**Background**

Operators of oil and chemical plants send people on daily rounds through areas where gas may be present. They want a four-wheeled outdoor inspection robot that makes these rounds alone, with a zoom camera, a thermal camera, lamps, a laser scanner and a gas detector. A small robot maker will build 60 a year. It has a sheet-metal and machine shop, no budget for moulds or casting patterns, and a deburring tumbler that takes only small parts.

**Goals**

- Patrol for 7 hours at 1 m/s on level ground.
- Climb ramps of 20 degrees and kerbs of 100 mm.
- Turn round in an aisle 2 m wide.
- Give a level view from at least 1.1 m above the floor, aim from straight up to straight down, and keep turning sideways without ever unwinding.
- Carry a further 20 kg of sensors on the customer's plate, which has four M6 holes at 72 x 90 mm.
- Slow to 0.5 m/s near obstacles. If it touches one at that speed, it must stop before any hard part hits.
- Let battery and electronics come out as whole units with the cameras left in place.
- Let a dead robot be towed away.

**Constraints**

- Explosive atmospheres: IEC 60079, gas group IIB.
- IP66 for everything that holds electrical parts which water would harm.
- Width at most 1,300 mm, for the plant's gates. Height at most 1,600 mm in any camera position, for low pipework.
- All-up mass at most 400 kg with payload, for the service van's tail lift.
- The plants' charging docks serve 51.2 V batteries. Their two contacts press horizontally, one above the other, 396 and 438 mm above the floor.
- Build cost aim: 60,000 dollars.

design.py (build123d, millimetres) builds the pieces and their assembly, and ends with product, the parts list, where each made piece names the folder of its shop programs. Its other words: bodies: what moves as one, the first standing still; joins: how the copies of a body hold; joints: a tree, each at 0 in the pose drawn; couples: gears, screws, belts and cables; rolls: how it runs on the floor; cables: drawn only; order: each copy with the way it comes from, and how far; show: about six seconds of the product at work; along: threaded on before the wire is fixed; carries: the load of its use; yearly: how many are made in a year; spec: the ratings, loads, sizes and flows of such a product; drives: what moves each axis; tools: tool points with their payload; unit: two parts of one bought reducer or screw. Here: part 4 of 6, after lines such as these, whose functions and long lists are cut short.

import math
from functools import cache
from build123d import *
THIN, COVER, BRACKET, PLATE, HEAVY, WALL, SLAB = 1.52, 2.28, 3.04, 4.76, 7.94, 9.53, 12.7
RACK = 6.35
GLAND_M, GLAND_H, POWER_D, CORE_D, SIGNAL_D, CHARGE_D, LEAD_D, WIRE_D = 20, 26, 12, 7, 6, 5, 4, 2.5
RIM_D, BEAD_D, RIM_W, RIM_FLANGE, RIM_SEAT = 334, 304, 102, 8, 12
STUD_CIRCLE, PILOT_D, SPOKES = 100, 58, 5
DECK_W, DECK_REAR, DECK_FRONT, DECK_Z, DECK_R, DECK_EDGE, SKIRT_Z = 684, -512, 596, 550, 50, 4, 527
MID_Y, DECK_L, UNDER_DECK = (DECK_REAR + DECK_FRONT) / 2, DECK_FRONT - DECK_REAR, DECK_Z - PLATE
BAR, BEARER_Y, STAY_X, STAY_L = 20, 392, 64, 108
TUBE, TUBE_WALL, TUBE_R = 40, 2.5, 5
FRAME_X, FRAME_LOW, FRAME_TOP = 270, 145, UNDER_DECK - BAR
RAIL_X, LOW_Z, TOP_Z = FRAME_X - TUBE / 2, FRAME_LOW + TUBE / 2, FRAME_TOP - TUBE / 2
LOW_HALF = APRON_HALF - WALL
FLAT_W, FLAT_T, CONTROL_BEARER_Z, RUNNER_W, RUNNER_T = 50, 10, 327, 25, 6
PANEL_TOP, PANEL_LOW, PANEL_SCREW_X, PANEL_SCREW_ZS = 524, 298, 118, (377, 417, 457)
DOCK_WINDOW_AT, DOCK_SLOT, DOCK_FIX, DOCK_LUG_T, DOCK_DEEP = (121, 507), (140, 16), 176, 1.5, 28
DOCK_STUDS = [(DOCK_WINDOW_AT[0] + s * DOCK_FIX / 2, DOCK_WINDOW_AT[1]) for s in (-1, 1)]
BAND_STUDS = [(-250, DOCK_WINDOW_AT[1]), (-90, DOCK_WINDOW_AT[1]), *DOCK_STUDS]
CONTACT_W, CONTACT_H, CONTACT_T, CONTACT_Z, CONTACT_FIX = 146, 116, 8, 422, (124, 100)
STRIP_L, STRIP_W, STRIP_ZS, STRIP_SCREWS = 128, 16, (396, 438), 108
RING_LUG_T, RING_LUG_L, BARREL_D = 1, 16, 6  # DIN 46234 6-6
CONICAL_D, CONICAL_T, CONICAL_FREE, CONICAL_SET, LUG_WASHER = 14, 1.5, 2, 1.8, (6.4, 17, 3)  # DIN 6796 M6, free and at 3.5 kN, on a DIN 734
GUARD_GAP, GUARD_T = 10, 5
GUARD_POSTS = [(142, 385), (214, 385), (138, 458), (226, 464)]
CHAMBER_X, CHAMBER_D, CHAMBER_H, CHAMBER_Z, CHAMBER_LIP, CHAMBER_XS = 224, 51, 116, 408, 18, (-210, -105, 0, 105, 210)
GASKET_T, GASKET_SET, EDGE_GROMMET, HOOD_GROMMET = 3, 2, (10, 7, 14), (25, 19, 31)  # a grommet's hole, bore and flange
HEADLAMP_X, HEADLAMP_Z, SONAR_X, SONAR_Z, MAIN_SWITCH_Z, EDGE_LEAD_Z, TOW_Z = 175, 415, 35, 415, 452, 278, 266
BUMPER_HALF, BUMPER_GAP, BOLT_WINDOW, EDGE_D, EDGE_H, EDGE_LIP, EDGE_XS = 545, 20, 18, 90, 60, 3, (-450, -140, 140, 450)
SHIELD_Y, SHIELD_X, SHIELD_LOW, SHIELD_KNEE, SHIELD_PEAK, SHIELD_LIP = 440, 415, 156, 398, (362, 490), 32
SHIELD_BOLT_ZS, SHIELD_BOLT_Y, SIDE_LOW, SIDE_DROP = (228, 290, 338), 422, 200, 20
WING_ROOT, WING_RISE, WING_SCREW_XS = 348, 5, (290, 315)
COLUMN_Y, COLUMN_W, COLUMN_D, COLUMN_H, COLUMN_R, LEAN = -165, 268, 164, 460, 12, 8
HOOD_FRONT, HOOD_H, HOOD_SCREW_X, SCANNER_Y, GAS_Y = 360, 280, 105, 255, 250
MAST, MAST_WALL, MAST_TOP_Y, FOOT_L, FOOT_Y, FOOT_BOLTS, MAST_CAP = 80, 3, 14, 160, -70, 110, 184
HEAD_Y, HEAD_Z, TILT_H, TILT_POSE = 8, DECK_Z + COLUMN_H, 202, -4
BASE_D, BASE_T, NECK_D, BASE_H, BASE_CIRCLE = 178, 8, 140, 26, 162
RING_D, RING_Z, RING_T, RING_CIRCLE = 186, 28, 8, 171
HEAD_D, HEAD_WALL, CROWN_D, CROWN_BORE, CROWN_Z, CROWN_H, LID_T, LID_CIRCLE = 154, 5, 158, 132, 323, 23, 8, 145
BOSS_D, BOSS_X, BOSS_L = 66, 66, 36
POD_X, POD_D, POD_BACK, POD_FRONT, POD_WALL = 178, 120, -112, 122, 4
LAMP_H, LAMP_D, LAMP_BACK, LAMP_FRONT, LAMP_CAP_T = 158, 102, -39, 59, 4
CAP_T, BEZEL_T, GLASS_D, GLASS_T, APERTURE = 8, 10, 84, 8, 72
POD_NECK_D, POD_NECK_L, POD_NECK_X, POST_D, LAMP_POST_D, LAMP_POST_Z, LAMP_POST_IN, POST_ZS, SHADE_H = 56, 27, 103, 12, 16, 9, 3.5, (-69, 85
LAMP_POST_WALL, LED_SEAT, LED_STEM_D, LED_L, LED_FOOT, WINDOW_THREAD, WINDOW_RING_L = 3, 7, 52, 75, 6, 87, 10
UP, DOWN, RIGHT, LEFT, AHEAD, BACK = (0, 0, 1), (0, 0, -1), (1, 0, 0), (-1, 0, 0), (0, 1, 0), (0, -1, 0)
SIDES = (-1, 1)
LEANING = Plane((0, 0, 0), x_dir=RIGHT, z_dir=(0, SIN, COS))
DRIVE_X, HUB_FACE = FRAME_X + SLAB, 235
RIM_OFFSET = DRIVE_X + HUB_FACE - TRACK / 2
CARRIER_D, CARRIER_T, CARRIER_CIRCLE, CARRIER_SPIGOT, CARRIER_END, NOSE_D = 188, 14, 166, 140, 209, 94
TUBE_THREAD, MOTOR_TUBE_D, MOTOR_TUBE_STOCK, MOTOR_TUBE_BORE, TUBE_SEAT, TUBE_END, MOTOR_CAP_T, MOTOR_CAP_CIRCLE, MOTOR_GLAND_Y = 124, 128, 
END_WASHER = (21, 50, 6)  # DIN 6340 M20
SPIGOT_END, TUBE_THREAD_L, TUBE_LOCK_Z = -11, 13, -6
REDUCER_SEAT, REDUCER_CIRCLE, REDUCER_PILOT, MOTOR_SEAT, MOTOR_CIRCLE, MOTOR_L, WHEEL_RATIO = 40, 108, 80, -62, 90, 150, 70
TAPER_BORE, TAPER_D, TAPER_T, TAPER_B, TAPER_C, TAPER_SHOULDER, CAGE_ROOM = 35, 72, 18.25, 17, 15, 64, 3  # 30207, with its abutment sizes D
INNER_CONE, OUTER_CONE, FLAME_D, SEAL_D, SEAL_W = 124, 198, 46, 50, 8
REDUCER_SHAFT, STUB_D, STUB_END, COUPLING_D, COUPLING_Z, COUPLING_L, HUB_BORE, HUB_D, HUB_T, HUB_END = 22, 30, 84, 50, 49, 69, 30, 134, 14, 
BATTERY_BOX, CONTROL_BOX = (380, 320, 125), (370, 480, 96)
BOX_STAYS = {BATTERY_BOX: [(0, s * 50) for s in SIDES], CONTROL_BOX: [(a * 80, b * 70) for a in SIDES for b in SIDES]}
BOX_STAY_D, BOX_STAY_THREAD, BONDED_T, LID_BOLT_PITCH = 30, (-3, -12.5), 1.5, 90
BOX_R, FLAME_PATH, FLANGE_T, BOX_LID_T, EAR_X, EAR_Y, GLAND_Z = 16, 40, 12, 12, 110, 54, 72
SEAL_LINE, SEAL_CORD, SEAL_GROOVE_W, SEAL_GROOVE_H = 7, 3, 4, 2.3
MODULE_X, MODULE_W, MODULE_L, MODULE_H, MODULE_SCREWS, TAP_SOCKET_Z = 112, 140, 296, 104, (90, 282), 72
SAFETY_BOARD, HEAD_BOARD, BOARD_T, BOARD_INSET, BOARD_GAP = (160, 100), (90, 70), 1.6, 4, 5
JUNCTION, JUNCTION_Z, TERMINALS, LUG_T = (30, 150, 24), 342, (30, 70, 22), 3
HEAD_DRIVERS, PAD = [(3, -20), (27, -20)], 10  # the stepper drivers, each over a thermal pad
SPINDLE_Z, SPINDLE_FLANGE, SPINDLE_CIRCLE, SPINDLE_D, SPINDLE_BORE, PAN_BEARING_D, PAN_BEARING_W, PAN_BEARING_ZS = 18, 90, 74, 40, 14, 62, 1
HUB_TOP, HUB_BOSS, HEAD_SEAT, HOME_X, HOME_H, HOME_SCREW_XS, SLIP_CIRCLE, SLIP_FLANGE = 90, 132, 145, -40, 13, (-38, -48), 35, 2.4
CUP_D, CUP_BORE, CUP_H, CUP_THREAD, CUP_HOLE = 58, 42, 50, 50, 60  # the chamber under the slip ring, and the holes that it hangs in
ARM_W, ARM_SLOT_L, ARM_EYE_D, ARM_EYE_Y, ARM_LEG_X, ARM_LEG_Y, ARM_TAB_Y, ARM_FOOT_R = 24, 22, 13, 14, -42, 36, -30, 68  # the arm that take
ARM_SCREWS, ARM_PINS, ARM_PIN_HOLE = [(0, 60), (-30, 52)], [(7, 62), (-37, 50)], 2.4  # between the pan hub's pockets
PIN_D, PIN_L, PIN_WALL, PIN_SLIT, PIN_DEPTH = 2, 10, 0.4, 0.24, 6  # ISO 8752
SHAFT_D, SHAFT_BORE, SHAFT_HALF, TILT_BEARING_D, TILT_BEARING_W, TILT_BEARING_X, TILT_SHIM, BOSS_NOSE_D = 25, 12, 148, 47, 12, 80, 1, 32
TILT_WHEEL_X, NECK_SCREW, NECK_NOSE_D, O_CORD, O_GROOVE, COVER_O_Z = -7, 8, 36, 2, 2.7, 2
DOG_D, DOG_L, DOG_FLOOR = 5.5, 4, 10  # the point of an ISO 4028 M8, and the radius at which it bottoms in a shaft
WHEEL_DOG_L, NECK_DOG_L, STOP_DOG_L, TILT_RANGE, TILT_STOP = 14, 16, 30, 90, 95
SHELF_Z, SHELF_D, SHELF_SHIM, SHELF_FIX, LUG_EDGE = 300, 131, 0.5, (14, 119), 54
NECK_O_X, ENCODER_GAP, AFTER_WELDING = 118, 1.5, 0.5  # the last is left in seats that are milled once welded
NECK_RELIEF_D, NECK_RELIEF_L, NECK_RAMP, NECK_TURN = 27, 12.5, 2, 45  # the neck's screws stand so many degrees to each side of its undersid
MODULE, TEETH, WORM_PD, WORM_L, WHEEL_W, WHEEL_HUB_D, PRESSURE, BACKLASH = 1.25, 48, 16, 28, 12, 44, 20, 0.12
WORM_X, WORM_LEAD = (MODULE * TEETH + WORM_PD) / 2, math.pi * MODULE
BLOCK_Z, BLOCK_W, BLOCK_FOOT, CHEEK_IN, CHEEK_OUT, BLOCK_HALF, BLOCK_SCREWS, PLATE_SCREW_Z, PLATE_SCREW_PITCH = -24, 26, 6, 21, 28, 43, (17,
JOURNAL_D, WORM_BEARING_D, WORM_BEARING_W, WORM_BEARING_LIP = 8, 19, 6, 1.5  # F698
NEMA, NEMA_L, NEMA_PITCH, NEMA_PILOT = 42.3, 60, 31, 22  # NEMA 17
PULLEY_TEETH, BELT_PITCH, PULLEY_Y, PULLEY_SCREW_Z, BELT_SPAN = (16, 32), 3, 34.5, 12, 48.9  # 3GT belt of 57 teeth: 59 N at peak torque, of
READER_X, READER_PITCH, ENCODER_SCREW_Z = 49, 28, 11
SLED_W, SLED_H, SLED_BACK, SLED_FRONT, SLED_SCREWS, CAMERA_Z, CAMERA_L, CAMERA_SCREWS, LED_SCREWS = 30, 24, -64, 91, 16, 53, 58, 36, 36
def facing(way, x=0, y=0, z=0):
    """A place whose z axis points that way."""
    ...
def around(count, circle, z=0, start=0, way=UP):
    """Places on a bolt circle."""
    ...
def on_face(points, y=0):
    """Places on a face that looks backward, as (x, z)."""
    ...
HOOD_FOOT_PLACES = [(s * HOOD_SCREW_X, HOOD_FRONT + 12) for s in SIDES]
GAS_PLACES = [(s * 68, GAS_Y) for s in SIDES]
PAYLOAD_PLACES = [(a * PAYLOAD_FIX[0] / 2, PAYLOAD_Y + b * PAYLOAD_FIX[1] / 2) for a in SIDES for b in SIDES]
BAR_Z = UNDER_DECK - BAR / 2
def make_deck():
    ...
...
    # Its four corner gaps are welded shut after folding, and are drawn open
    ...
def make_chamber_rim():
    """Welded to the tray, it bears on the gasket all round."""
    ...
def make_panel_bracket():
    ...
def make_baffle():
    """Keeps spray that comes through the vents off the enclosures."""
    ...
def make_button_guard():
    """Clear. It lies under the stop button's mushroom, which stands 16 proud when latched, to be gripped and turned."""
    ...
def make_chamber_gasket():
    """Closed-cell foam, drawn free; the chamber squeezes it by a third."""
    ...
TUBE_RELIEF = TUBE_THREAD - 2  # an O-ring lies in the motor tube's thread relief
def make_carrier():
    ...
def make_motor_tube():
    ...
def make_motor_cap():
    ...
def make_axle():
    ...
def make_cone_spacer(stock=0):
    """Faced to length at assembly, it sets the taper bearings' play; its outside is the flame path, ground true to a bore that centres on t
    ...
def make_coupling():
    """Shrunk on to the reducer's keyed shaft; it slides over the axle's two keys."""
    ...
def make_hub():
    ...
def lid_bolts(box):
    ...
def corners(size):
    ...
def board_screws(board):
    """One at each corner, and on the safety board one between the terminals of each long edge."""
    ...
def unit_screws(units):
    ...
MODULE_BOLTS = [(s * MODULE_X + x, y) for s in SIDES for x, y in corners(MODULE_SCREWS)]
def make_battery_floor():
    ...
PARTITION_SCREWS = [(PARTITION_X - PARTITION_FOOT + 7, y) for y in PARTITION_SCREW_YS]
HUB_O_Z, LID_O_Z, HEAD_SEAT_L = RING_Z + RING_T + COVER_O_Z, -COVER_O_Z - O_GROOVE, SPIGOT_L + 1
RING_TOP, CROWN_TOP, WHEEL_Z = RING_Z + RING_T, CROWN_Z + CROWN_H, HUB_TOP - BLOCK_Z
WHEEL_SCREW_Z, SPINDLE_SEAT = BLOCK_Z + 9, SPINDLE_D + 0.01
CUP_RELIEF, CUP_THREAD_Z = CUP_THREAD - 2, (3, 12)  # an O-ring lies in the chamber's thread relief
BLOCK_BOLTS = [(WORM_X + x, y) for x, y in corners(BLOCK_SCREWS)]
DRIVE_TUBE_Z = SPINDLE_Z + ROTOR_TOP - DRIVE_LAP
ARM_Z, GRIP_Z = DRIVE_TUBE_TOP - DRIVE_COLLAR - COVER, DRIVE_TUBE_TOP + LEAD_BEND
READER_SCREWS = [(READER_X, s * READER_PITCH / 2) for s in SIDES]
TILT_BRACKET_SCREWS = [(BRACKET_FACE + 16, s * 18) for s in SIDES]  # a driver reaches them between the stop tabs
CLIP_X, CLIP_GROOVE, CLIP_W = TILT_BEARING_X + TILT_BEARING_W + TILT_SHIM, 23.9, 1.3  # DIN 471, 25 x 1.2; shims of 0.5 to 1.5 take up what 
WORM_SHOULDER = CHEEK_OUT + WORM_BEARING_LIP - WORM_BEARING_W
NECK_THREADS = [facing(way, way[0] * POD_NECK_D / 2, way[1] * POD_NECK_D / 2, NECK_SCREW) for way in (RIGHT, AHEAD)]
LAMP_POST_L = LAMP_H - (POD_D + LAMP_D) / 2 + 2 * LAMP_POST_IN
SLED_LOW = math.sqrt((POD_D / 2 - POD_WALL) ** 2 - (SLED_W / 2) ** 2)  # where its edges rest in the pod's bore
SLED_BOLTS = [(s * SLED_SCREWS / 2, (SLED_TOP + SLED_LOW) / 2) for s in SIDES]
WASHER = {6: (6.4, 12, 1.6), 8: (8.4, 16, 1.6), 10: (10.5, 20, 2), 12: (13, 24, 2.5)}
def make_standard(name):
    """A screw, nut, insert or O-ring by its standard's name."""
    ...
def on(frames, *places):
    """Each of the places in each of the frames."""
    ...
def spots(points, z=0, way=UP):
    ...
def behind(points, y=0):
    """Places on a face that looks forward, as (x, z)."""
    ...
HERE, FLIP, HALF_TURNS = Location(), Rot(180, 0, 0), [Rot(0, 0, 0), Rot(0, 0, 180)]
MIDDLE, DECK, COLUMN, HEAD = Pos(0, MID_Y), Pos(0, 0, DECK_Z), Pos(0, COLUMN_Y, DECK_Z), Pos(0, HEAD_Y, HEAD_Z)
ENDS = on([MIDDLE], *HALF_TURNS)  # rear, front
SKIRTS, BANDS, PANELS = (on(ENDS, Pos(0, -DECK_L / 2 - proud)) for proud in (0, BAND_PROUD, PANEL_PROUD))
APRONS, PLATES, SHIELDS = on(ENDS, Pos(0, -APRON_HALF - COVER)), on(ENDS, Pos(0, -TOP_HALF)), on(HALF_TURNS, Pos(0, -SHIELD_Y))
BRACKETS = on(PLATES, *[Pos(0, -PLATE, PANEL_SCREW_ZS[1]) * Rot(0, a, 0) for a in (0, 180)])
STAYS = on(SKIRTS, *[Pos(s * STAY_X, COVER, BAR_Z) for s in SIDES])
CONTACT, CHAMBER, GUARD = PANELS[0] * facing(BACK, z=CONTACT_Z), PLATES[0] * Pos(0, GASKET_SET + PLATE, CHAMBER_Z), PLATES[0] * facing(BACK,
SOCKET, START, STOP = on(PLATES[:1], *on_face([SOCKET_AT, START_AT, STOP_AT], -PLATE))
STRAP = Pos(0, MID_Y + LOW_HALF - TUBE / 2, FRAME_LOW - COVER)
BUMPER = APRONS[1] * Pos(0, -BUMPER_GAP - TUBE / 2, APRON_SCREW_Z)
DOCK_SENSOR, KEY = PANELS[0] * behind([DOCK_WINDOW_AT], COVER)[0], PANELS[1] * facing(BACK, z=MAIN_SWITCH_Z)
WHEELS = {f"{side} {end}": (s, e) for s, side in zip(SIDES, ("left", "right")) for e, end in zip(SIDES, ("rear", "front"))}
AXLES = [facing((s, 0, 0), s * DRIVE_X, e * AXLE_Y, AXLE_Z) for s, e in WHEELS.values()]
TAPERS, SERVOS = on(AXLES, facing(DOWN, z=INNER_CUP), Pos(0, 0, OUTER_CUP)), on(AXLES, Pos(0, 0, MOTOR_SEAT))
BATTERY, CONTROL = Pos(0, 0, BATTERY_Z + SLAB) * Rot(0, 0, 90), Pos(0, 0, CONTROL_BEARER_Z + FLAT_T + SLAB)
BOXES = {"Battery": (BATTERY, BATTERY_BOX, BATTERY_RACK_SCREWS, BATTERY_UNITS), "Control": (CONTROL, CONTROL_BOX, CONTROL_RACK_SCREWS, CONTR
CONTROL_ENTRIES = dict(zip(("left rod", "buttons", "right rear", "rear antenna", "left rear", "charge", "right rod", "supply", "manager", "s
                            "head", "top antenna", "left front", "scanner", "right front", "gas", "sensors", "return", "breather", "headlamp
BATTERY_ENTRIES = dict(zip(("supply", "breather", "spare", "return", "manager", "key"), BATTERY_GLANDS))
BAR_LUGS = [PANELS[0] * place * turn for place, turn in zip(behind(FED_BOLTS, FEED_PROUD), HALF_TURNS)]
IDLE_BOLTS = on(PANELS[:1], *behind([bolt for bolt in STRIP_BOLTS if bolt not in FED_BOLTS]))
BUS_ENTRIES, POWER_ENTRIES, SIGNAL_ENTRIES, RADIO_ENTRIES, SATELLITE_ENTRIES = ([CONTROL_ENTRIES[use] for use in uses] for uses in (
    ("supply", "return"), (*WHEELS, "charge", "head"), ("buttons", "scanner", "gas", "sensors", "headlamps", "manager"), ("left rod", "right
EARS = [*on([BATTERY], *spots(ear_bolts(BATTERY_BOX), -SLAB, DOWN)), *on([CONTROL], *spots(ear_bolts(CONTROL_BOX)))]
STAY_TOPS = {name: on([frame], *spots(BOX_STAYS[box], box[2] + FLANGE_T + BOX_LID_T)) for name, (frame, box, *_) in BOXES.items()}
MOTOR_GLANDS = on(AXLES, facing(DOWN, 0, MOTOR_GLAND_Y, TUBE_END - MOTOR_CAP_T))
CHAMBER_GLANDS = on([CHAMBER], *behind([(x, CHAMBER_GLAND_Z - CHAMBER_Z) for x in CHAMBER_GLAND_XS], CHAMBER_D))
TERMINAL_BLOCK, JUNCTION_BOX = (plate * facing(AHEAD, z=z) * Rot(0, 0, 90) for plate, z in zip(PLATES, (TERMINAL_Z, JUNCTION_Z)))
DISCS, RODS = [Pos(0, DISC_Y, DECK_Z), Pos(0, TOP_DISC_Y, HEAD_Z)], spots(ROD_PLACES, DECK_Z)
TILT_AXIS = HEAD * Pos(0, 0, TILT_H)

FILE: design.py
TILTED = TILT_AXIS * Rot(TILT_POSE, 0, 0)
GEARS = [HEAD * Pos(0, 0, WHEEL_Z), TILT_AXIS * Location(Plane((TILT_WHEEL_X, 0, 0), x_dir=UP, z_dir=RIGHT))]  # pan, tilt
WORM_WHEELS = [GEARS[0], GEARS[1] * Rot(0, 0, TILT_POSE)]
WORMS = [gear * facing(AHEAD, WORM_X) * Rot(0, 0, turn) for gear, turn in zip(GEARS, (0, -TEETH * TILT_POSE))]
WORM_BEARINGS = on(WORMS, Pos(0, 0, WORM_SHOULDER), FLIP * Pos(0, 0, WORM_SHOULDER))
STEPPERS = on(GEARS, facing(AHEAD, WORM_X, CHEEK_OUT, BELT_SPAN))
WORM_PULLEYS, MOTOR_PULLEYS = on(GEARS, facing(AHEAD, WORM_X, PULLEY_Y)), on(STEPPERS, Pos(0, 0, PULLEY_Y - CHEEK_OUT))
READER, ENCODER = GEARS[1] * Pos(0, 0, BLOCK_Z - PLATE) * FLIP, WORM_WHEELS[1] * Pos(0, 0, BLOCK_Z - PLATE - ENCODER_GAP) * FLIP
SHELF = HEAD * Pos(0, 0, SHELF_Z)
BOARDS = on([CONTROL, SHELF], Pos(0, 0, RACK + BOARD_GAP))
BOARD_HOLES = [board * Pos(x, y) for board, size in zip(BOARDS, (SAFETY_BOARD, HEAD_BOARD)) for x, y in board_screws(size)]
BOSSES, LID = on([TILT_AXIS], facing(LEFT), facing(RIGHT)), HEAD * Pos(0, 0, CROWN_TOP)
NECKS = [TILTED * Rot(-NECK_TURN, 0, 0) * Location(Plane((s * POD_NECK_X, 0, 0), x_dir=way, z_dir=(s, 0, 0))) for s, way in zip(SIDES, (AHEAD, DOWN))]
PODS = [TILTED * Pos(s * POD_X, 0) * Rot(-90, 0, 0) for s in SIDES]
LAMPS, CAMERAS = on(PODS, Pos(0, -LAMP_H)), on(PODS, Pos(0, 0, CAMERA_Z))
POD_CAPS, POD_BEZELS = on(PODS, Pos(0, 0, POD_BACK)), on(PODS, facing(DOWN, z=POD_FRONT))
LAMP_CAPS, LAMP_BEZELS = on(LAMPS, Pos(0, 0, LAMP_BACK)), on(LAMPS, facing(DOWN, z=LAMP_FRONT))
LAMP_POSTS, O_MIDDLE = on(PODS, facing(BACK, 0, LAMP_POST_IN - POD_D / 2, LAMP_POST_Z)), O_GROOVE / 2

STEEL, SHEET, BAR_ALLOY, STAINLESS, SHAFTING = "mild steel S235", "aluminium 5052-H32", "aluminium 6061-T6", "stainless steel 304", "alloy steel 42CrMo4"
NAVY, SILVER, BLACK, POLISHED, BARE, DARK = "#1b1c48 paint", "#cfd1d8 paint", "black paint", "chrome", "aluminium", "blackened steel"

MADE = {  # material, finish, places
    **{f"{side} {level} rail": (STEEL, BLACK, [MIDDLE * Pos(s * RAIL_X, 0, z)]) for level, z in (("lower", LOW_Z), ("upper", TOP_Z)) for side, s in zip(("Left", "Right"), SIDES)},
    "Crush sleeve": (STEEL, BLACK, spots(FOOT_BOLT_PLACES, FRAME_TOP - TUBE)),
    "Lower cross": (STEEL, BLACK, on(ENDS, Pos(0, TUBE / 2 - LOW_HALF, LOW_Z))),
    "Upper cross": (STEEL, BLACK, on(PLATES, Pos(0, TUBE / 2, TOP_Z))),
    "Upright": (STEEL, BLACK, on([Pos(s * RAIL_X, 0) for s in SIDES], *on(PLATES, Pos(0, TUBE / 2, FRAME_LOW + TUBE)))),
    "Axle plate": (STEEL, BLACK, [axle * Rot(0, 0, 90 - 90 * s) for axle, (s, _) in zip(AXLES, WHEELS.values())]),
    "Battery lug": (STEEL, BLACK, on(on([BATTERY], *HALF_TURNS), *[Pos(s * EAR_X, BATTERY_BOX[1] / 2 + EAR_Y) for s in SIDES])),
    "Runner": (STEEL, BLACK, [Pos(s * EAR_X, 0, CONTROL_BEARER_Z + FLAT_T - RUNNER_T) for s in SIDES]),
    "Control bearer": (STEEL, BLACK, [Pos(0, e * (CONTROL_BOX[1] / 2 + EAR_Y), CONTROL_BEARER_Z) for e in SIDES]),
    "Apron lug": (STEEL, BLACK, on(APRONS, *on_face(APRON_SCREWS, COVER))),
    "Mast foot": (STEEL, BLACK, [Pos(0, FOOT_Y, FRAME_TOP)]),
    "Mast post": (STEEL, BLACK, [Pos(0, MAST_LOW_Y, MAST_LOW) * LEANING.location]),
    "Mast cap": (STEEL, BLACK, [Pos(0, HEAD_Y, MAST_HIGH)]),
    "Belly pan": (SHEET, BLACK, [MIDDLE * Pos(0, 0, FRAME_LOW)]),
    "Deck bearer": (BAR_ALLOY, BARE, [Pos(0, y, BAR_Z) for y in BEARER_YS]),
    "Deck stay": (BAR_ALLOY, BARE, STAYS),
    "Deck": (SHEET, NAVY, [DECK]),
    "Deck skirt": (SHEET, NAVY, SKIRTS),
    "Band": (SHEET, SILVER, BANDS[:1]),
    "Front band": (SHEET, SILVER, BANDS[1:]),
    "Rear panel": (SHEET, NAVY, PANELS[:1]),
    "Front panel": (SHEET, NAVY, PANELS[1:]),
    "Panel bracket": (STEEL, "zinc steel", BRACKETS),
    "Rear apron": (SHEET, NAVY, APRONS[:1]),
    "Front apron": (SHEET, NAVY, APRONS[1:]),
    "Bumper beam": (BAR_ALLOY, BARE, [BUMPER]),
    "Baffle": (SHEET, SILVER, on(APRONS, Pos(0, COVER))),
    "Control plate": (STEEL, SILVER, PLATES[:1]),
    "Front plate": (STEEL, SILVER, PLATES[1:]),
    "Wiring chamber": (SHEET, BARE, [CHAMBER]),
    "Chamber rim": (SHEET, BARE, [CHAMBER * facing(BACK)]),
    "Chamber gasket": ("foam", "black rubber", [PLATES[0] * facing(BACK, 0, GASKET_T, CHAMBER_Z)]),
    "Button guard": ("acrylic", "clear", [GUARD]),
    "Contact plate": ("phenolic laminate", "#35d07a plastic", [CONTACT]),
    "Contact bar": ("copper", "copper", on(PANELS[:1], *on_face([(0, z) for z in STRIP_ZS], -CONTACT_T))),
    "Feed sleeve": ("copper", "tin", on(BAR_LUGS, FLIP)),
    "Right shield": (SHEET, SILVER, SHIELDS),
    "Left shield": (SHEET, SILVER, SHIELDS),
    "Side cover": (SHEET, SILVER, HALF_TURNS),
    "Right fender": (SHEET, SILVER, [Pos(0, 0, FRAME_TOP)]),
    "Left fender": (SHEET, SILVER, [Pos(0, 0, FRAME_TOP)]),
    "Fender skirt": (SHEET, SILVER, on(HALF_TURNS, Pos(0, 0, FRAME_TOP - PLATE))),
    "Column shell": (SHEET, SILVER, [COLUMN]),
    "Right cheek": (SHEET, SILVER, [COLUMN]),
    "Left cheek": (SHEET, SILVER, [COLUMN]),
    "Column top": (SHEET, SILVER, [COLUMN]),
    "Column cover": (SHEET, SILVER, [COLUMN]),
    "Hood": (SHEET, NAVY, [DECK]),
    "Hood side": (SHEET, NAVY, [DECK * Pos(s * (COLUMN_W - COVER) / 2, 0) for s in SIDES]),
    "Carrier": (BAR_ALLOY, BARE, AXLES),
    "Motor tube": (BAR_ALLOY, BARE, AXLES),
    "Motor cap": (BAR_ALLOY, BARE, on(AXLES, Pos(0, 0, TUBE_END))),
    "Axle": (SHAFTING, "zinc steel", AXLES),
    "Cone spacer": ("steel C45", "steel", on(AXLES, Pos(0, 0, INNER_CONE + TAPER_B))),
    "Coupling": (SHAFTING, DARK, on(AXLES, Pos(0, 0, COUPLING_Z) * Rot(0, 0, 90))),
    "Hub": ("steel C45", "zinc steel", AXLES),
    **{f"{name} {piece}": (material, BARE, places) for name, (frame, box, *_) in BOXES.items() for piece, material, places in (
        ("floor", BAR_ALLOY, [frame]), ("stay", BAR_ALLOY, on([frame], *spots(BOX_STAYS[box]))), ("wall", SHEET, on([frame], *HALF_TURNS)), ("flange", SHEET, [frame * Pos(0, 0, box[2])]), ("lid", BAR_ALLOY, [frame * Pos(0, 0, box[2] + FLANGE_T)]), ("rack", SHEET, [frame]))},
    "Partition": (SHEET, BARE, [CONTROL * Pos(0, 0, RACK)]),
    "Safety board": ("FR4", "green plastic", BOARDS[:1]),
    "Head board": ("FR4", "green plastic", BOARDS[1:]),
    "Head base": (STAINLESS, POLISHED, [HEAD]),
    "Spindle": (STAINLESS, STAINLESS, [HEAD]),
    "Head chamber": (STAINLESS, STAINLESS, [HEAD]),
    "Pan hub": (STAINLESS, POLISHED, [HEAD]),
    "Pan spacer": (STAINLESS, STAINLESS, [HEAD * Pos(0, 0, PAN_BEARING_ZS[0] + PAN_BEARING_W)]),
    "Head tube": (STAINLESS, POLISHED, [HEAD]),
    "Head flange": (STAINLESS, POLISHED, [HEAD * Pos(0, 0, RING_TOP)]),
    "Head crown": (STAINLESS, POLISHED, [HEAD]),
    "Head lid": (STAINLESS, POLISHED, [LID]),
    "Head lug": (STAINLESS, STAINLESS, on([SHELF * Pos(0, 0, -SHELF_SHIM)], *HALF_TURNS)),
    "Head shelf": (SHEET, BARE, [SHELF]),

    "Tilt boss": (STAINLESS, POLISHED, BOSSES),
    "Tilt shaft": (STAINLESS, STAINLESS, [TILTED * facing(RIGHT)]),
    "Tilt bracket": (STEEL, "zinc steel", GEARS[1:]),
    "Worm": (SHAFTING, "steel", WORMS),
    "Worm block": (BAR_ALLOY, BARE, on(GEARS, Pos(WORM_X, 0))),
    "Motor plate": (STEEL, "zinc steel", STEPPERS),
    "Left pod": (STAINLESS, POLISHED, PODS[:1]),
    "Right pod": (STAINLESS, POLISHED, PODS[1:]),
    "Pod neck": (STAINLESS, POLISHED, NECKS),
    "Pod cap": (STAINLESS, POLISHED, POD_CAPS),
    "Pod bezel": (STAINLESS, POLISHED, POD_BEZELS),
    "Shield post": (STAINLESS, POLISHED, on(PODS, *on_face([(0, z) for z in POST_ZS], -POD_D / 2))),
    "Sun shield": (STAINLESS, POLISHED, PODS),
    "Lamp post": (STAINLESS, POLISHED, LAMP_POSTS),
    "Lamp tube": (STAINLESS, POLISHED, LAMPS),
    "Lamp cap": (STAINLESS, POLISHED, LAMP_CAPS),
    "Lamp bezel": (STAINLESS, POLISHED, LAMP_BEZELS),
    "Window ring": (BAR_ALLOY, BARE, on([POD_BEZELS[0], LAMP_BEZELS[0], POD_BEZELS[1], LAMP_BEZELS[1]], Pos(0, 0, GLASS_T / 2))),
    "Pod lug": (STAINLESS, STAINLESS, on(PODS, Pos(0, 0, SLED_BACK))),
    "Camera sled": (BAR_ALLOY, BARE, PODS),
    "Drive tube": ("acetal (POM)", "white plastic", [HEAD * Pos(0, 0, DRIVE_TUBE_Z)]),
    "Drive arm": (STEEL, "zinc steel", [HEAD]),
}

STANDARD = {  # name in the standard, places
    "Carrier screw": ("ISO4762 M10x25", on(AXLES, *around(6, CARRIER_CIRCLE, CARRIER_T))),
    "Reducer screw": ("ISO4762 M5x16", on(AXLES, *around(8, REDUCER_CIRCLE, REDUCER_SEAT - 8, 22.5, DOWN))),
    "Servo screw": ("ISO4762 M6x20", on(SERVOS, *around(4, MOTOR_CIRCLE, -8, 45, DOWN))),
    "Motor cap screw": ("ISO4762 M5x20", on(AXLES, *around(6, MOTOR_CAP_CIRCLE, TUBE_END - MOTOR_CAP_T, way=DOWN))),
    "Tube lock screw": ("ISO4026 M5x5", on(AXLES, facing(RIGHT, MOTOR_TUBE_D / 2 + 5, 0, TUBE_LOCK_Z))),
    "Axle nut": ("ISO7040 M20", on(AXLES, Pos(0, 0, HUB_END + END_WASHER[2]))),  # 200 N m, 50 kN
    "Wheel stud": ("ISO4017 M12x40", on(AXLES, *around(4, STUD_CIRCLE, HUB_FACE - HUB_T, way=DOWN))),
    "Wheel washer": ("ISO7089 M12", on(AXLES, *around(4, STUD_CIRCLE, HUB_FACE + RIM_SEAT))),
    "Wheel nut": ("DIN1587 M12", on(AXLES, *around(4, STUD_CIRCLE, HUB_FACE + RIM_SEAT + WASHER[12][2]))),
    "Motor tube O-ring": (f"ORING {TUBE_RELIEF}x2", on(AXLES, Pos(0, 0, TUBE_SEAT + 1.5))),
    "Motor cap O-ring": (f"ORING {MOTOR_TUBE_BORE - 3}x2", on(AXLES, Pos(0, 0, TUBE_END + COVER_O_Z + O_MIDDLE))),
    "Ear washer": ("ISO7089 M10", EARS),
    "Ear screw": ("ISO4762 M10x25", on(EARS, Pos(0, 0, WASHER[10][2]))),
    **{f"{name} stay screw": ("ISO4762 M10x30", on(tops, Pos(0, 0, BONDED_T))) for name, tops in STAY_TOPS.items()},
    "Rack screw": ("ISO4762 M5x12", [frame * p for frame, _, screws, _ in BOXES.values() for p in spots(corners(screws), RACK)]),
    **{f"{name} lid screw": ("ISO4762 M8x25", on([frame], *spots(lid_bolts(box), box[2] + FLANGE_T + BOX_LID_T))) for name, (frame, box, *_) in BOXES.items()},
    **{f"{name} unit screw": ("ISO4762 M4x8", on([frame], *spots(unit_screws(units), RACK + LUG_T))) for name, (frame, _, _, units) in BOXES.items()},
    "Partition screw": ("ISO4762 M4x6", on([CONTROL], *spots(PARTITION_SCREWS, RACK + THIN))),
    "Module screw": ("ISO4762 M6x110", on([BATTERY], *spots(MODULE_BOLTS, RACK + MODULE_H))),
    "Board screw": ("ISO4762 M3x12", on(BOARD_HOLES, Pos(0, 0, BOARD_T))),
    "Mast bolt": ("ISO4017 M8x65", spots(FOOT_BOLT_PLACES, MAST_LOW)),
    "Mast washer": ("ISO7089 M8", spots(FOOT_BOLT_PLACES, FRAME_TOP - TUBE, DOWN)),
    "Mast nut": ("ISO7040 M8", spots(FOOT_BOLT_PLACES, FRAME_TOP - TUBE - WASHER[8][2], DOWN)),
    "Belly screw": ("ISO7380 M6x16", on([MIDDLE], *spots(BELLY_SCREWS, FRAME_LOW - COVER, DOWN))),
    "Strap screw": ("ISO7380 M6x20", [STRAP * facing(DOWN, z=-3)]),
    "Plate screw": ("ISO4762 M6x20", on(PLATES, *on_face(PLATE_SCREWS, -PLATE))),
    "Bracket screw": ("ISO7380 M5x8", on(PLATES, *on_face(BRACKET_FEET, -PLATE - BRACKET))),
    "Chamber screw": ("ISO7380 M5x12", on(PLATES[:1], *behind(CHAMBER_SCREWS, GASKET_SET + PLATE))),
    "Socket screw": ("ISO4762 M5x12", on(PLATES[:1], *on_face(SOCKET_SCREWS, -PLATE - 8))),
    "Guard screw": ("ISO4762 M4x20", on([GUARD], *spots(GUARD_POSTS, GUARD_T))),
    "Terminal screw": ("ISO4762 M4x8", [frame * Pos(0, s * (size[1] / 2 + 6), LUG_T) for frame, size in ((TERMINAL_BLOCK, TERMINALS), (JUNCTION_BOX, JUNCTION)) for s in SIDES]),
    "Bracket nut": ("CLINCH M5", on(BRACKETS, *behind([(PANEL_SCREW_X, z - PANEL_SCREW_ZS[1]) for z in PANEL_SCREW_ZS], BRACKET - BRACKET_DEPTH))),
    "Panel screw": ("ISO7380 M5x10", on(PANELS, *on_face(PANEL_SCREWS))),
    "Contact insert": ("INSERT M4x5", on(PANELS[:1], *behind(CONTACT_SCREWS))),
    "Contact screw": ("ISO7380 M4x6", on(PANELS[:1], *behind(CONTACT_SCREWS, COVER))),
    "Bar screw": ("ISO7380 M6x30", on(PANELS[:1], *on_face(STRIP_BOLTS, -CONTACT_T - PLATE))),
    "Bar insert": ("INSERT M4x5", on(PANELS[:1], *on_face([(0, z) for z in STRIP_ZS], -CONTACT_T))),
    "Bar middle screw": ("ISO7380 M4x8", on(PANELS[:1], *on_face([(0, z) for z in STRIP_ZS], -CONTACT_T - PLATE))),
    "Bar washer": ("ISO7089 M6", IDLE_BOLTS),
    "Bar nut": ("ISO7040 M6", on(IDLE_BOLTS, Pos(0, 0, WASHER[6][2])) + on(BAR_LUGS, Pos(0, 0, RING_LUG_T + LUG_WASHER[2] + CONICAL_SET))),
    "Apron screw": ("ISO7380 M10x16", on(APRONS[:1], *on_face(APRON_SCREWS))),
    "Bumper bolt": ("ISO4762 M10x35", on(APRONS[1:], *on_face(APRON_SCREWS, -BUMPER_GAP - TUBE_WALL))),
    "Baffle nut": ("CLINCH M4", on(APRONS, *behind(BAFFLE_SCREWS, 2 * COVER))),
    "Baffle screw": ("ISO7380 M4x8", on(APRONS, *on_face(BAFFLE_SCREWS))),
    "Edge screw": ("ISO7380 M6x16", on(on([BUMPER], *EDGE_SEATS), Pos(0, 0, EDGE_LIP))),
    "Shield screw": ("ISO4762 M6x16", on(HALF_TURNS, *[facing(RIGHT, FRAME_X + COVER, e * SHIELD_BOLT_Y, z) for e in SIDES for z in (LOW_Z, TOP_Z)])),
    "Side screw": ("ISO4762 M8x16", on(HALF_TURNS, *SIDE_BOLTS)),
    "Fender screw": ("ISO7380 M5x12", spots([(s * x, y) for s in SIDES for x in WING_SCREW_XS for y in BEARER_YS], FRAME_TOP - PLATE, DOWN)),
    "Bearer screw": ("ISO10642 M6x35", [*spots([(s * RAIL_X, y) for s in SIDES for y in BEARER_YS], UNDER_DECK), *on(STAYS, Pos(0, STAY_SCREW_Y, BAR / 2))]),
    "Skirt screw": ("ISO7380 M5x12", on(SKIRTS, *SKIRT_SCREWS)),
    "Deck nut": ("CLINCH M5", spots(HOOD_FOOT_PLACES + GAS_PLACES, UNDER_DECK, DOWN)),
    "Payload nut": ("CLINCH M6", spots(PAYLOAD_PLACES, UNDER_DECK, DOWN)),
    "Payload screw": ("ISO7380 M6x10", spots(PAYLOAD_PLACES, DECK_Z)),
    "Detector screw": ("ISO4762 M5x12", spots(GAS_PLACES, DECK_Z + 4)),
    "Hood foot screw": ("ISO7380 M5x10", spots(HOOD_FOOT_PLACES, DECK_Z + COVER)),
    "Scanner screw": ("ISO4762 M5x10", spots(SCANNER_SCREWS, DECK_Z + HOOD_H - COVER, DOWN)),
    "Cover nut": ("CLINCH M4", on(on([COLUMN], *LIP_SCREWS, *HOOD_LIP_SCREWS), facing(DOWN, z=-2 * COVER))),
    "Cover screw": ("ISO7380 M4x8", on([COLUMN], *LIP_SCREWS)),
    "Hood lip screw": ("ISO7380 M4x8", on([COLUMN], *HOOD_LIP_SCREWS)),
    "Base screw": ("ISO4017 M8x20", on([HEAD], *around(6, BASE_CIRCLE, BASE_T))),  # a spanner undoes them under the ring, and the head lifts off whole
    "Chamber O-ring": (f"ORING {CUP_RELIEF}x2", [HEAD * Pos(0, 0, CUP_THREAD_Z[0] / 2)]),
    "Neck O-ring": (f"ORING {SHAFT_D - 3}x2", on(NECKS, Pos(0, 0, NECK_O_X - POD_NECK_X + O_MIDDLE))),
    "Spindle screw": ("ISO10642 M6x16", on([HEAD], *around(4, SPINDLE_CIRCLE, BASE_H, 45))),
    "Slip ring screw": ("ISO7380 M3x8", on([HEAD], *around(3, SLIP_CIRCLE, SPINDLE_Z - SLIP_FLANGE, way=DOWN))),
    "Drive arm screw with thread lock": ("ISO4762 M4x8", on([HEAD], *spots(ARM_SCREWS, HUB_TOP + COVER))),
    "Flange screw": ("ISO4762 M5x16", on([HEAD], *around(6, RING_CIRCLE, RING_TOP + HEAVY, 30))),
    "Head lid screw": ("ISO10642 M5x16", on([LID], *around(6, LID_CIRCLE, LID_T))),
    "Tilt bracket screw": ("ISO4762 M5x12", on([SHELF], *spots(TILT_BRACKET_SCREWS, -PLATE, DOWN))),
    "Shelf screw": ("ISO4762 M5x16", on([SHELF], *spots(corners(SHELF_FIX), RACK))),
    "Home screw": ("ISO4762 M3x20", on([HEAD], *spots([(x, 0) for x in HOME_SCREW_XS], HUB_TOP + HOME_H))),
    "Block screw": ("ISO7380 M4x12", on(GEARS, *spots(BLOCK_BOLTS, BLOCK_Z + BLOCK_FOOT))),
    "Worm clip": ("DIN6799 7", on(WORM_BEARINGS, Pos(0, 0, WORM_BEARING_W))),
    "Worm pulley screw": ("ISO4026 M3x4", on(WORM_PULLEYS, facing(RIGHT, JOURNAL_D / 2 + 4, 0, PULLEY_SCREW_Z))),
    "Motor pulley screw": ("ISO4026 M3x6", on(MOTOR_PULLEYS, facing(RIGHT, 2 + 6, 0, PULLEY_SCREW_Z))),
    "Stepper screw": ("ISO4762 M3x6", on(STEPPERS, *spots(corners((NEMA_PITCH, NEMA_PITCH)), BRACKET))),
    "Motor plate screw": ("ISO4762 M3x10", on(STEPPERS, *spots([(s * PLATE_SCREW_PITCH / 2, BELT_SPAN - PLATE_SCREW_Z) for s in SIDES], BRACKET))),
    "Reader screw": ("ISO4762 M3x14", on([READER], *spots(READER_SCREWS, 10))),
    "Encoder set screw": ("ISO4026 M4x6", [ENCODER * facing(RIGHT, SHAFT_D / 2 + 6, 0, ENCODER_SCREW_Z)]),
    "Tilt inner ring": ("BEARING 6005", on(BOSSES, Pos(0, 0, TILT_BEARING_X))),
    "Tilt outer ring": ("BEARING 6005", on(BOSSES, Pos(0, 0, TILT_BEARING_X))),
    "Sun shield screw": ("ISO7380 M5x8", on(PODS, *on_face([(0, z) for z in POST_ZS], -SHADE_H - THIN))),
    "Camera screw": ("ISO10642 M4x30", on(CAMERAS, *behind([(0, s * CAMERA_SCREWS / 2) for s in SIDES], SLED_LOW))),
    "Sled screw": ("ISO4762 M5x16", on(PODS, *spots(SLED_BOLTS, SLED_BACK - RACK, DOWN))),
    "LED screw": ("ISO4762 M4x10", on(LAMP_CAPS, *around(2, LED_SCREWS, LED_SEAT + LED_FOOT))),
    "Hub O-ring": ("ORING 142x2", [HEAD * Pos(0, 0, HUB_O_Z + O_MIDDLE)]),
    "Lid O-ring": ("ORING 129x2", [LID * Pos(0, 0, LID_O_Z + O_MIDDLE)]),
    **{f"{name} O-ring": (f"ORING {d - 8}x2", on(covers, Pos(0, 0, COVER_O_Z + O_MIDDLE))) for name, d, covers in (
        ("Pod cap", POD_D, POD_CAPS), ("Pod bezel", POD_D, POD_BEZELS), ("Lamp bezel", LAMP_D, LAMP_BEZELS))},
}

WHEEL = "wheel 135/70 R12, antistatic tyre on a 12 x 4.00B alloy rim"
REDUCER, SERVO = "helical planetary reducer 90 mm, 70:1, 140 N m", "brushless servo motor 48 V 750 W 2.4 N m 3000 rpm with 24 V brake that closes in 30 ms, encoder and 1 m of fixed hybrid cable"
TAPER, STEPPER, SLIP_RING = "taper roller bearing 30207, 35 x 72 x 18.25", "stepper motor NEMA 17 x 60, 24 V 1.5 A 0.65 N m", "capsule slip ring 22 mm, 18 ways 2 A with Ethernet, 8 mm rotor shaft with two flats"
ROD, PAN_BEARING, WORM_BEARING = "passive radio antenna 2.4 GHz for an Ex ia circuit, with a right-angle N bulkhead base, crimped to its lead", "ball bearing 6908-2RS, 40 x 62 x 12", "flanged ball bearing F698-2RS, 8 x 19 x 6"
START_BUTTON = "push button 22 mm, green, 1 NO, 24 V 6 A, flameproof Ex db eb IIC"
STOP_BUTTON = "emergency stop button 22 mm, red, turn to release, 2 NC, 24 V 6 A, flameproof Ex db eb IIC"
KEY_SWITCH = "key switch 22 mm, key free when off, 1 NO, 110 V 1 A DC, flameproof Ex db IIC, with 1.5 m of potted cable"
RIVET_NUT, DOG_SCREW = "blind rivet nut M6, reduced head, steel, as set", "set screw with dog point ISO 4028 M8 x {}"
GLAND, BRASS, GREY, CASE = "flameproof cable gland M20 x 1.5 for a cable of {} mm", "nickel", "#b9bcc0 paint", "dark grey paint"

BOUGHT = {  # as sold, finish, grams, places
    "Tyre": (WHEEL, "black rubber", 4400, on(AXLES, Pos(0, 0, HUB_FACE - RIM_OFFSET))),
    "Rim": (WHEEL, BLACK, 3500, on(AXLES, Pos(0, 0, HUB_FACE))),
    "Centre cap": ("wheel centre cap 58 mm", POLISHED, 25, on(AXLES, Pos(0, 0, HUB_FACE))),
    "Taper cup": (TAPER, "ground steel", 106, TAPERS),
    "Taper cone": (TAPER, "ground steel", 214, TAPERS),
    "Hub seal": ("shaft seal 50 x 72 x 8 NBR", "black rubber", 28, on(AXLES, facing(DOWN, z=CARRIER_END - 1))),
    "Axle washer": ("heavy washer DIN 6340 M20, 21 x 50 x 6, hardened and tempered", "zinc steel", 76, on(AXLES, Pos(0, 0, HUB_END))),
    "Stub key": ("parallel key DIN6885 A 8 x 7 x 32", "steel", 13, on(AXLES, *HALF_TURNS)),
    "Hub key": ("parallel key DIN6885 A 8 x 7 x 40", "steel", 17, AXLES),
    "Reducer housing": (REDUCER, CASE, 2100, AXLES),
    "Reducer input": (REDUCER, "steel", 300, AXLES),
    "Reducer output": (REDUCER, "steel", 1400, on(AXLES, Rot(0, 0, 90))),
    "Servo case": (SERVO, BLACK, 2000, SERVOS),
    "Servo rotor": (SERVO, "steel", 800, SERVOS),
    "Servo brake": (SERVO, "steel", 500, SERVOS),
    "Servo encoder": (SERVO, "black plastic", 50, SERVOS),
    "Motor gland": (GLAND.format(POWER_D), BRASS, 70, MOTOR_GLANDS),
    "Battery gland": (GLAND.format(POWER_D), BRASS, 70, [BATTERY_ENTRIES[use] for use in ("supply", "return")]),
    "Manager gland": (GLAND.format(SIGNAL_D), BRASS, 75, [BATTERY_ENTRIES[use] for use in ("manager", "key")]),
    "Stopping plug": ("flameproof stopping plug M20 x 1.5", BRASS, 55, [entries["spare"] for entries in (BATTERY_ENTRIES, CONTROL_ENTRIES)]),
    "Breather": ("flameproof sintered breather M20 x 1.5", BRASS, 70, [entries["breather"] for entries in (BATTERY_ENTRIES, CONTROL_ENTRIES)]),
    **{f"{name} bonded {part}": ("bonded seal M10, 10.7 x 16 x 1.5, nitrile, 400 bar", finish, grams, tops) for name, tops in STAY_TOPS.items() for part, finish, grams in (("ring", "zinc steel", 0.89), ("lip", "black rubber", 0.07))},
    "Rivet nut": (RIVET_NUT, "zinc steel", 3.4, [place for name, seats in RIVET_SEATS.items() for place in on(MADE[name][2], *seats)]),
    "Bumper nut": (RIVET_NUT, "zinc steel", 3.4, on([BUMPER], *EDGE_SEATS)),
    "Bumper spacer": ("spacer sleeve M10 x 20, 30 outside, aluminium", BARE, 33, on(APRONS[1:], *on_face(APRON_SCREWS))),
    "Tow eye": ("eye bolt DIN 580 M10", "zinc steel", 110, on(APRONS[1:], *on_face(TOW_EYES))),
    "Edge grommet": ("rubber grommet 10 x 7, 2.3 mm panel", "black rubber", 0.6, on(APRONS[1:], facing(BACK, z=EDGE_LEAD_Z))),
    "Hood grommet": ("rubber grommet 25 x 19, 2.3 mm panel", "black rubber", 3, [Pos(0, SCANNER_Y, DECK_Z + HOOD_H)]),
    "Lead bush": ("rubber cable bush for a 10 mm bore, 6 inside", "black rubber", 0.6, on(LAMP_POSTS, FLIP, Pos(0, 0, LAMP_POST_L))),
    "Battery socket": ("flameproof single-pole panel socket M25 x 1.5, potted, 8 mm pin, 80 V 160 A", BRASS, 110, BUS_ENTRIES),
    "Battery plug": ("flameproof keyed single-pole plug, 80 V 160 A, for a 25 mm2 cable of 12 mm", BRASS, 150, BUS_ENTRIES),
    "Radio coupler": ("flameproof isolating antenna coupler M20 x 1.5, Ex db mb [ia] IIB, 2.4 GHz, blocks DC to 250 V, TNC", STAINLESS, 90, RADIO_ENTRIES),
    "Satellite coupler": ("flameproof isolating antenna coupler M20 x 1.5, Ex db mb [ia] IIB, 1.1 to 1.7 GHz, bias limited to 6 V 100 mA, TNC", STAINLESS, 90, SATELLITE_ENTRIES),
    "Coax plug": ("TNC crimp plug for a coaxial cable of 6 mm", BRASS, 16, RADIO_ENTRIES + SATELLITE_ENTRIES),
    "Power socket": ("flameproof panel socket M20 x 1.5, potted, 60 V 50 A", BRASS, 60, POWER_ENTRIES),
    "Power plug": ("flameproof keyed plug, 60 V 50 A, for a cable of 12 mm", BRASS, 90, POWER_ENTRIES),
    "Signal socket": ("flameproof panel socket M20 x 1.5, potted, with a signal insert", BRASS, 60, SIGNAL_ENTRIES),
    "Signal plug": ("flameproof keyed plug, for a signal cable of 4 to 6 mm", BRASS, 85, SIGNAL_ENTRIES),
    "Button gland": (GLAND.format(SIGNAL_D), BRASS, 75, CHAMBER_GLANDS[:1]),
    "Charge gland": (GLAND.format(POWER_D), BRASS, 70, CHAMBER_GLANDS[1:]),
    "Contact gland": (GLAND.format(CHARGE_D), BRASS, 75, on(PLATES[:1], *on_face(CONTACT_GLANDS, -PLATE))),

    "Head gland": (GLAND.format(POWER_D), BRASS, 70, [HEAD * facing(DOWN, z=-CUP_H)]),
    "Gland nut": ("gland lock nut M20 x 1.5", BRASS, 8, on(CHAMBER_GLANDS, facing(DOWN, z=-COVER))),
    **{f"{name} seal": (f"NBR cord 3 mm, spliced to a ring of {box[0] + 2 * SEAL_LINE} x {box[1] + 2 * SEAL_LINE}", "black rubber", 14, [frame * Pos(0, 0, box[2] - SEAL_GROOVE_H / 2)]) for name, (frame, box, *_) in BOXES.items()},
    "Battery module": ("LiFePO4 battery module 8S 25.6 V 60 Ah with cell taps and thermistors", "blue plastic", 12000, on(on([BATTERY], *HALF_TURNS), Pos(MODULE_X, 0, RACK))),
    **{name: (sold, CASE, grams, on([frame], *spots(units[name][3], RACK))) for frame, _, _, units in BOXES.values() for name, sold, grams in (
        ("Battery manager", "battery protection and management unit 16S 51.2 V 100 A with CAN, precharge and a key input fed from the cells", 260), ("Main fuse", "fuse 100 A 80 V in its holder", 70), ("Main contactor", "contactor 100 A, coil 48 V", 380),
        ("Servo drive", "servo drive 48 V 20 A, 45 A peak, CANopen, with two-channel safe torque off, quick-stop and limit inputs", 380), ("Computer", "fanless computer 24 V 35 W", 1100),
        ("Network unit", "Ethernet switch with radio 24 V 8 W", 220), ("Navigation unit", "satellite and inertial receiver 24 V 4 W", 240),
        ("Converter", "DC-DC converter 48 V to 24 V 10 A and 12 V 5 A", 420), ("Distribution block", "distribution block 160 A with seven fused ways", 280),
        ("Charge diode", "dual ideal diode module 80 V 40 A", 90), ("Head fuse", "fuse 3 A 32 V in its holder", 30),
        ("Charge contactor", "three-pole contactor 80 V DC 32 A with a mirror contact, coil 24 V 4 W", 280),
        ("Sensor barrier", "intrinsic-safety barrier [Ex ia] IIB, 4 channels, isolating, 24 V in, 12 V 80 mA out, with a two-contact safety edge relay of 15 ms", 240)) if name in units},
    "Board spacer": ("spacer sleeve M3 x 5, nylon", "white plastic", 0.2, on(BOARD_HOLES, Pos(0, 0, -BOARD_GAP))),
    "Terminal block": ("increased-safety terminal block Ex eb, 12 ways, 32 A", "grey plastic", 60, [TERMINAL_BLOCK]),
    "Junction box": ("potted junction box for Ex ia circuits, 4 ways", "black plastic", 160, [JUNCTION_BOX]),
    "Charging socket": ("flameproof charging socket Ex db eb, 60 V 32 A, with two auxiliary pins", GREY, 750, [SOCKET]),
    "Socket cap": ("screw cap for the flameproof socket", GREY, 300, [SOCKET]),
    "Start button": (START_BUTTON, POLISHED, 30, [START]),
    "Start head": (START_BUTTON, "green plastic", 5, [START]),
    "Start contacts": (START_BUTTON, "black plastic", 25, [START]),
    "Stop button": (STOP_BUTTON, POLISHED, 30, [STOP]),
    "Stop head": (STOP_BUTTON, "red plastic", 12, [STOP]),
    "Stop contacts": (STOP_BUTTON, "black plastic", 25, [STOP]),
    "Button nut": ("slotted round panel nut M22 x 1.5", BRASS, 6, on([START, STOP], facing(DOWN, z=-PLATE))),
    "Guard spacer": ("spacer sleeve M4 x 10, aluminium", BARE, 1, on([GUARD], *spots(GUARD_POSTS, -GUARD_GAP))),
    "Docking window": ("infrared filter window 164 x 28 x 1", "#6b5548 plastic", 6, on(BANDS[:1], *on_face([DOCK_WINDOW_AT]))),
    "Docking sensor": ("infrared docking and range sensor, intrinsically safe Ex ia IIB, 12 V 0.5 W", "black plastic", 120, [DOCK_SENSOR]),
    "Band stud": ("weld stud M4 x 10, ISO 13918 PT, aluminium", BARE, 0.4, on(BANDS, *behind(BAND_STUDS, COVER))),
    "Bar lug": ("ring cable lug DIN 46234 6-6, tinned copper, crimped", "zinc steel", 1.9, BAR_LUGS),
    "Lug washer": ("heavy washer DIN 7349 M6, 6.4 x 17 x 3, A2", STAINLESS, 4.6, on(BAR_LUGS, Pos(0, 0, RING_LUG_T))),
    "Lug spring washer": ("conical spring washer DIN 6796 M6, 6.4 x 14 x 1.5, stainless", STAINLESS, 1.4, on(BAR_LUGS, Pos(0, 0, RING_LUG_T + LUG_WASHER[2]))),
    "Band nut": ("flange nut M4", "zinc steel", 1, [panel * facing(AHEAD, x, COVER + DOCK_LUG_T * (k == 0 and (x, z) in DOCK_STUDS), z) for k, panel in enumerate(PANELS) for x, z in BAND_STUDS]),
    "Shield nut": ("self-clinching nut M8", "zinc steel", 4, [shield * facing((-s, 0, 0), s * (SHIELD_X - COVER), SHIELD_Y - SHIELD_BOLT_Y, z) for s in SIDES for shield in SHIELDS for z in SHIELD_BOLT_ZS]),
    "Headlamp": ("flameproof LED headlamp M50 with through wiring, 24 V 10 W", POLISHED, 320, on(PANELS[1:], *on_face(HEADLAMPS))),
    "Headlamp nut": ("slotted round nut M50 x 1.5", BRASS, 35, on(PANELS[1:], *behind(HEADLAMPS, COVER))),
    "Sonar": ("ultrasonic sensor M18, intrinsically safe Ex ia IIB, 12 V 0.3 W", "black plastic", 50, on(PANELS[1:], *on_face(SONARS))),
    "Sonar nut": ("thin nut M18 x 1", BRASS, 7, on(PANELS[1:], *behind(SONARS, COVER))),
    "Main switch": (KEY_SWITCH, POLISHED, 50, [KEY]),
    "Switch contacts": (KEY_SWITCH, "black plastic", 60, [KEY]),
    "Switch nut": ("slotted round panel nut M22 x 1.5", BRASS, 6, on(PANELS[1:], facing(AHEAD, 0, COVER, MAIN_SWITCH_Z))),
    "Safety edge": ("antistatic foam safety bumper 1090 x 60 x 90 on its rail, 8k2 contact strip for an Ex ia circuit", "black rubber", 1500, [BUMPER]),
    "Earth strap": ("conductive rubber earthing strap", "black rubber", 20, [STRAP]),
    "Disc antenna": ("satellite survey antenna 150 mm, 5/8-11, intrinsically safe Ex ia IIB T4, 5 V 45 mA", "white plastic", 380, DISCS),
    "Disc nut": ("thin nut 5/8-11", "zinc steel", 15, [disc * facing(DOWN, z=-gauge) for disc, gauge in zip(DISCS, (PLATE, COVER))]),
    "Rod base": (ROD, POLISHED, 110, RODS),
    "Rod antenna": (ROD, "#c9ccd2 plastic", 90, RODS),
    "Rod nut": ("thin nut 5/8-24", BRASS, 4, on(RODS, facing(DOWN, z=-PLATE))),
    "Scanner": ("flameproof laser scanner Ex db IIB T4, 16 lines, 12 V 8 W", CASE, 2600, [Pos(0, SCANNER_Y, DECK_Z + HOOD_H)]),
    "Gas detector": ("flameproof gas detector with two cells, 24 V 3 W", GREY, 1600, [Pos(0, GAS_Y, DECK_Z)]),
    "Slip ring": (SLIP_RING, "black plastic", 35, [HEAD * Pos(0, 0, SPINDLE_Z)]),
    "Slip ring rotor": (SLIP_RING, "black plastic", 10, [HEAD * Pos(0, 0, SPINDLE_Z)]),
    "Strain relief": ("strain relief bushing, hole 11.1 x 10, round cord 6", "black plastic", 1.17, [HEAD * facing(BACK, 0, ARM_TAB_Y, GRIP_Z) * Rot(0, 0, 90)]),
    "Drive arm pin": ("slotted spring pin ISO 8752 2 x 10, heavy duty, 2.82 kN", "oiled spring steel", 0.15, on([HEAD], *spots(ARM_PINS, HUB_TOP - PIN_DEPTH))),
    "Pan inner ring": (PAN_BEARING, "steel", 40, [HEAD * Pos(0, 0, z) for z in PAN_BEARING_ZS]),
    "Pan outer ring": (PAN_BEARING, "steel", 72, [HEAD * Pos(0, 0, z) for z in PAN_BEARING_ZS]),
    "Pan seal": ("shaft seal 50 x 72 x 8 NBR", "black rubber", 28, [HEAD * Pos(0, 0, RING_Z + 1)]),
    "Spindle nut": ("slotted lock nut M25 x 1.5", "steel", 30, [GEARS[0] * Pos(0, 0, WHEEL_W / 2)]),
    "Home sensor": ("flat inductive sensor 28 x 16 x 13, range 3 mm, NPN, 24 V", "black plastic", 15, [HEAD * Pos(0, 0, HUB_TOP)]),
    "Worm wheel": ("throated worm wheel, CuSn12, module 1.25, 48 teeth, for a one-start worm of 16, bore 25", "bronze", 405, WORM_WHEELS),
    "Wheel set screw": (DOG_SCREW.format(WHEEL_DOG_L), DARK, 3.6, on(WORM_WHEELS, facing(RIGHT, DOG_FLOOR + WHEEL_DOG_L, 0, WHEEL_SCREW_Z))),
    "Tilt stop screw": (DOG_SCREW.format(STOP_DOG_L), DARK, 9, on(WORM_WHEELS[1:], facing(LEFT, -DOG_FLOOR - STOP_DOG_L, 0, WHEEL_SCREW_Z))),
    "Neck set screw": (DOG_SCREW.format(NECK_DOG_L), STAINLESS, 4.2, on(on(NECKS, *NECK_THREADS), Pos(0, 0, DOG_FLOOR + NECK_DOG_L - POD_NECK_D / 2))),
    "Tilt shim": ("shim ring DIN 988 25 x 35 x 1", "steel", 3.7, on(BOSSES, Pos(0, 0, CLIP_X - TILT_SHIM))),
    "Shelf shim": ("shim ring DIN 988 5 x 10 x 0.5", "steel", 0.2, on([SHELF], *spots(corners(SHELF_FIX), -SHELF_SHIM))),
    "Thermal pad": ("self-adhesive thermal pad 10 x 10 x 6, 6 W/mK, 35 Shore 00", "grey rubber", 1.8, on([SHELF], *spots(HEAD_DRIVERS, RACK))),
    "Worm inner ring": (WORM_BEARING, "steel", 2.5, WORM_BEARINGS),
    "Worm outer ring": (WORM_BEARING, "steel", 5.5, WORM_BEARINGS),
    "Stepper": (STEPPER, BLACK, 490, STEPPERS),
    "Stepper shaft": (STEPPER, "steel", 12, STEPPERS),
    "Motor pulley": ("timing pulley 3GT, 16 teeth, bore 5", BARE, 7, MOTOR_PULLEYS),
    "Worm pulley": ("timing pulley 3GT, 32 teeth, bore 8", BARE, 19, WORM_PULLEYS),
    "Belt": ("timing belt 3GT, 171 x 6", "black rubber", 2.5, on(MOTOR_PULLEYS, Pos(0, 0, 4.5))),
    "Tilt circlip": ("shaft circlip DIN 471 25 x 1.2, groove 23.9 x 1.3", "blackened spring steel", 1.8, on(BOSSES, Pos(0, 0, CLIP_X))),
    "Tilt seal": ("shaft seal 25 x 47 x 7 NBR", "black rubber", 14, on(BOSSES, facing(DOWN, z=BOSS_X + BOSS_L))),
    "Encoder ring": ("magnetic ring for an absolute encoder, bore 25", "steel", 110, [ENCODER]),
    "Encoder reader": ("absolute encoder read head, 17 bit, 3.3 V", "black plastic", 12, [READER]),
    "Zoom camera": ("zoom camera module 30x, 12 V 6 W", BLACK, 380, CAMERAS[1:]),
    "Thermal camera": ("thermal camera module 640 x 512, 12 V 3 W", BLACK, 340, CAMERAS[:1]),
    "Glass window": ("toughened glass disc 84 x 8", "clear", 110, [POD_BEZELS[1], *LAMP_BEZELS]),
    "Germanium window": ("germanium disc 84 x 8", "#30343a paint", 235, POD_BEZELS[:1]),
    "LED module": ("LED module with reflectors on a heat sink, with a plug, 24 V 15 W", BARE, 420, on(LAMP_CAPS, Pos(0, 0, LED_SEAT))),
}

PLACE = {name: row[-1] for table in (MADE, STANDARD, BOUGHT) for name, row in table.items()}


def at(name, piece=None):
    """Every copy of a piece in its place; a standard part is drawn from its name."""
    return [place * (piece or make_standard(STANDARD[name][0])) for place in PLACE[name]]


if __name__ == "__main__":
    assembly = Compound(children=[
        *at("Left lower rail", make_left_lower_rail()),  # Left lower rail
        *at("Right lower rail", make_right_lower_rail()),  # Right lower rail
        *at("Left upper rail", make_left_upper_rail()),  # Left upper rail
        *at("Right upper rail", make_right_upper_rail()),  # Right upper rail
        *at("Crush sleeve", make_crush_sleeve()),  # Crush sleeve
        *at("Lower cross", make_lower_cross()),  # Lower cross
        *at("Upper cross", make_upper_cross()),  # Upper cross
        *at("Upright", make_upright()),  # Upright
        *at("Axle plate", make_axle_plate()),  # Axle plate
        *at("Battery lug", make_battery_lug()),  # Battery lug
        *at("Runner", make_runner()),  # Runner
        *at("Control bearer", make_control_bearer()),  # Control bearer
        *at("Apron lug", make_apron_lug()),  # Apron lug
        *at("Mast foot", make_mast_foot()),  # Mast foot
        *at("Mast post", make_mast_post()),  # Mast post
        *at("Mast cap", make_mast_cap()),  # Mast cap
        *at("Belly pan", make_belly_pan()),  # Belly pan
        *at("Deck bearer", make_deck_bearer()),  # Deck bearer
        *at("Deck stay", make_deck_stay()),  # Deck stay
        *at("Deck", make_deck()),  # Deck
        *at("Deck skirt", make_deck_skirt()),  # Deck skirt
        *at("Band", make_band()),  # Band
        *at("Front band", make_front_band()),  # Front band
        *at("Rear panel", make_rear_panel()),  # Rear panel
        *at("Front panel", make_front_panel()),  # Front panel
        *at("Panel bracket", make_panel_bracket()),  # Panel bracket
        *at("Rear apron", make_rear_apron()),  # Rear apron
        *at("Front apron", make_front_apron()),  # Front apron
        *at("Bumper beam", make_bumper_beam()),  # Bumper beam
        *at("Baffle", make_baffle()),  # Baffle
        *at("Control plate", make_control_plate()),  # Control plate
        *at("Front plate", make_front_plate()),  # Front plate
        *at("Wiring chamber", make_wiring_chamber()),  # Wiring chamber
        *at("Chamber rim", make_chamber_rim()),  # Chamber rim
        *at("Chamber gasket", make_chamber_gasket()),  # Chamber gasket
        *at("Button guard", make_button_guard()),  # Button guard
        *at("Contact plate", make_contact_plate()),  # Contact plate
        *at("Contact bar", make_contact_bar()),  # Contact bar
        *at("Feed sleeve", make_feed_sleeve()),  # Feed sleeve
        *at("Right shield", make_right_shield()),  # Right shield
        *at("Left shield", make_left_shield()),  # Left shield
        *at("Side cover", make_side_cover()),  # Side cover
        *at("Right fender", make_right_fender()),  # Right fender
        *at("Left fender", make_left_fender()),  # Left fender
        *at("Fender skirt", make_fender_skirt()),  # Fender skirt
        *at("Column shell", make_column_shell()),  # Column shell
        *at("Right cheek", make_right_cheek()),  # Right cheek
        *at("Left cheek", make_left_cheek()),  # Left cheek
        *at("Column top", make_column_top()),  # Column top
        *at("Column cover", make_column_cover()),  # Column cover
        *at("Hood", make_hood()),  # Hood
        *at("Hood side", make_hood_side()),  # Hood side
        *at("Carrier", make_carrier()),  # Carrier
        *at("Motor tube", make_motor_tube()),  # Motor tube
        *at("Motor cap", make_motor_cap()),  # Motor cap
        *at("Axle", make_axle()),  # Axle
        *at("Cone spacer", make_cone_spacer()),  # Cone spacer
        *at("Coupling", make_coupling()),  # Coupling
        *at("Hub", make_hub()),  # Hub
        *at("Battery floor", make_battery_floor()),  # Battery floor
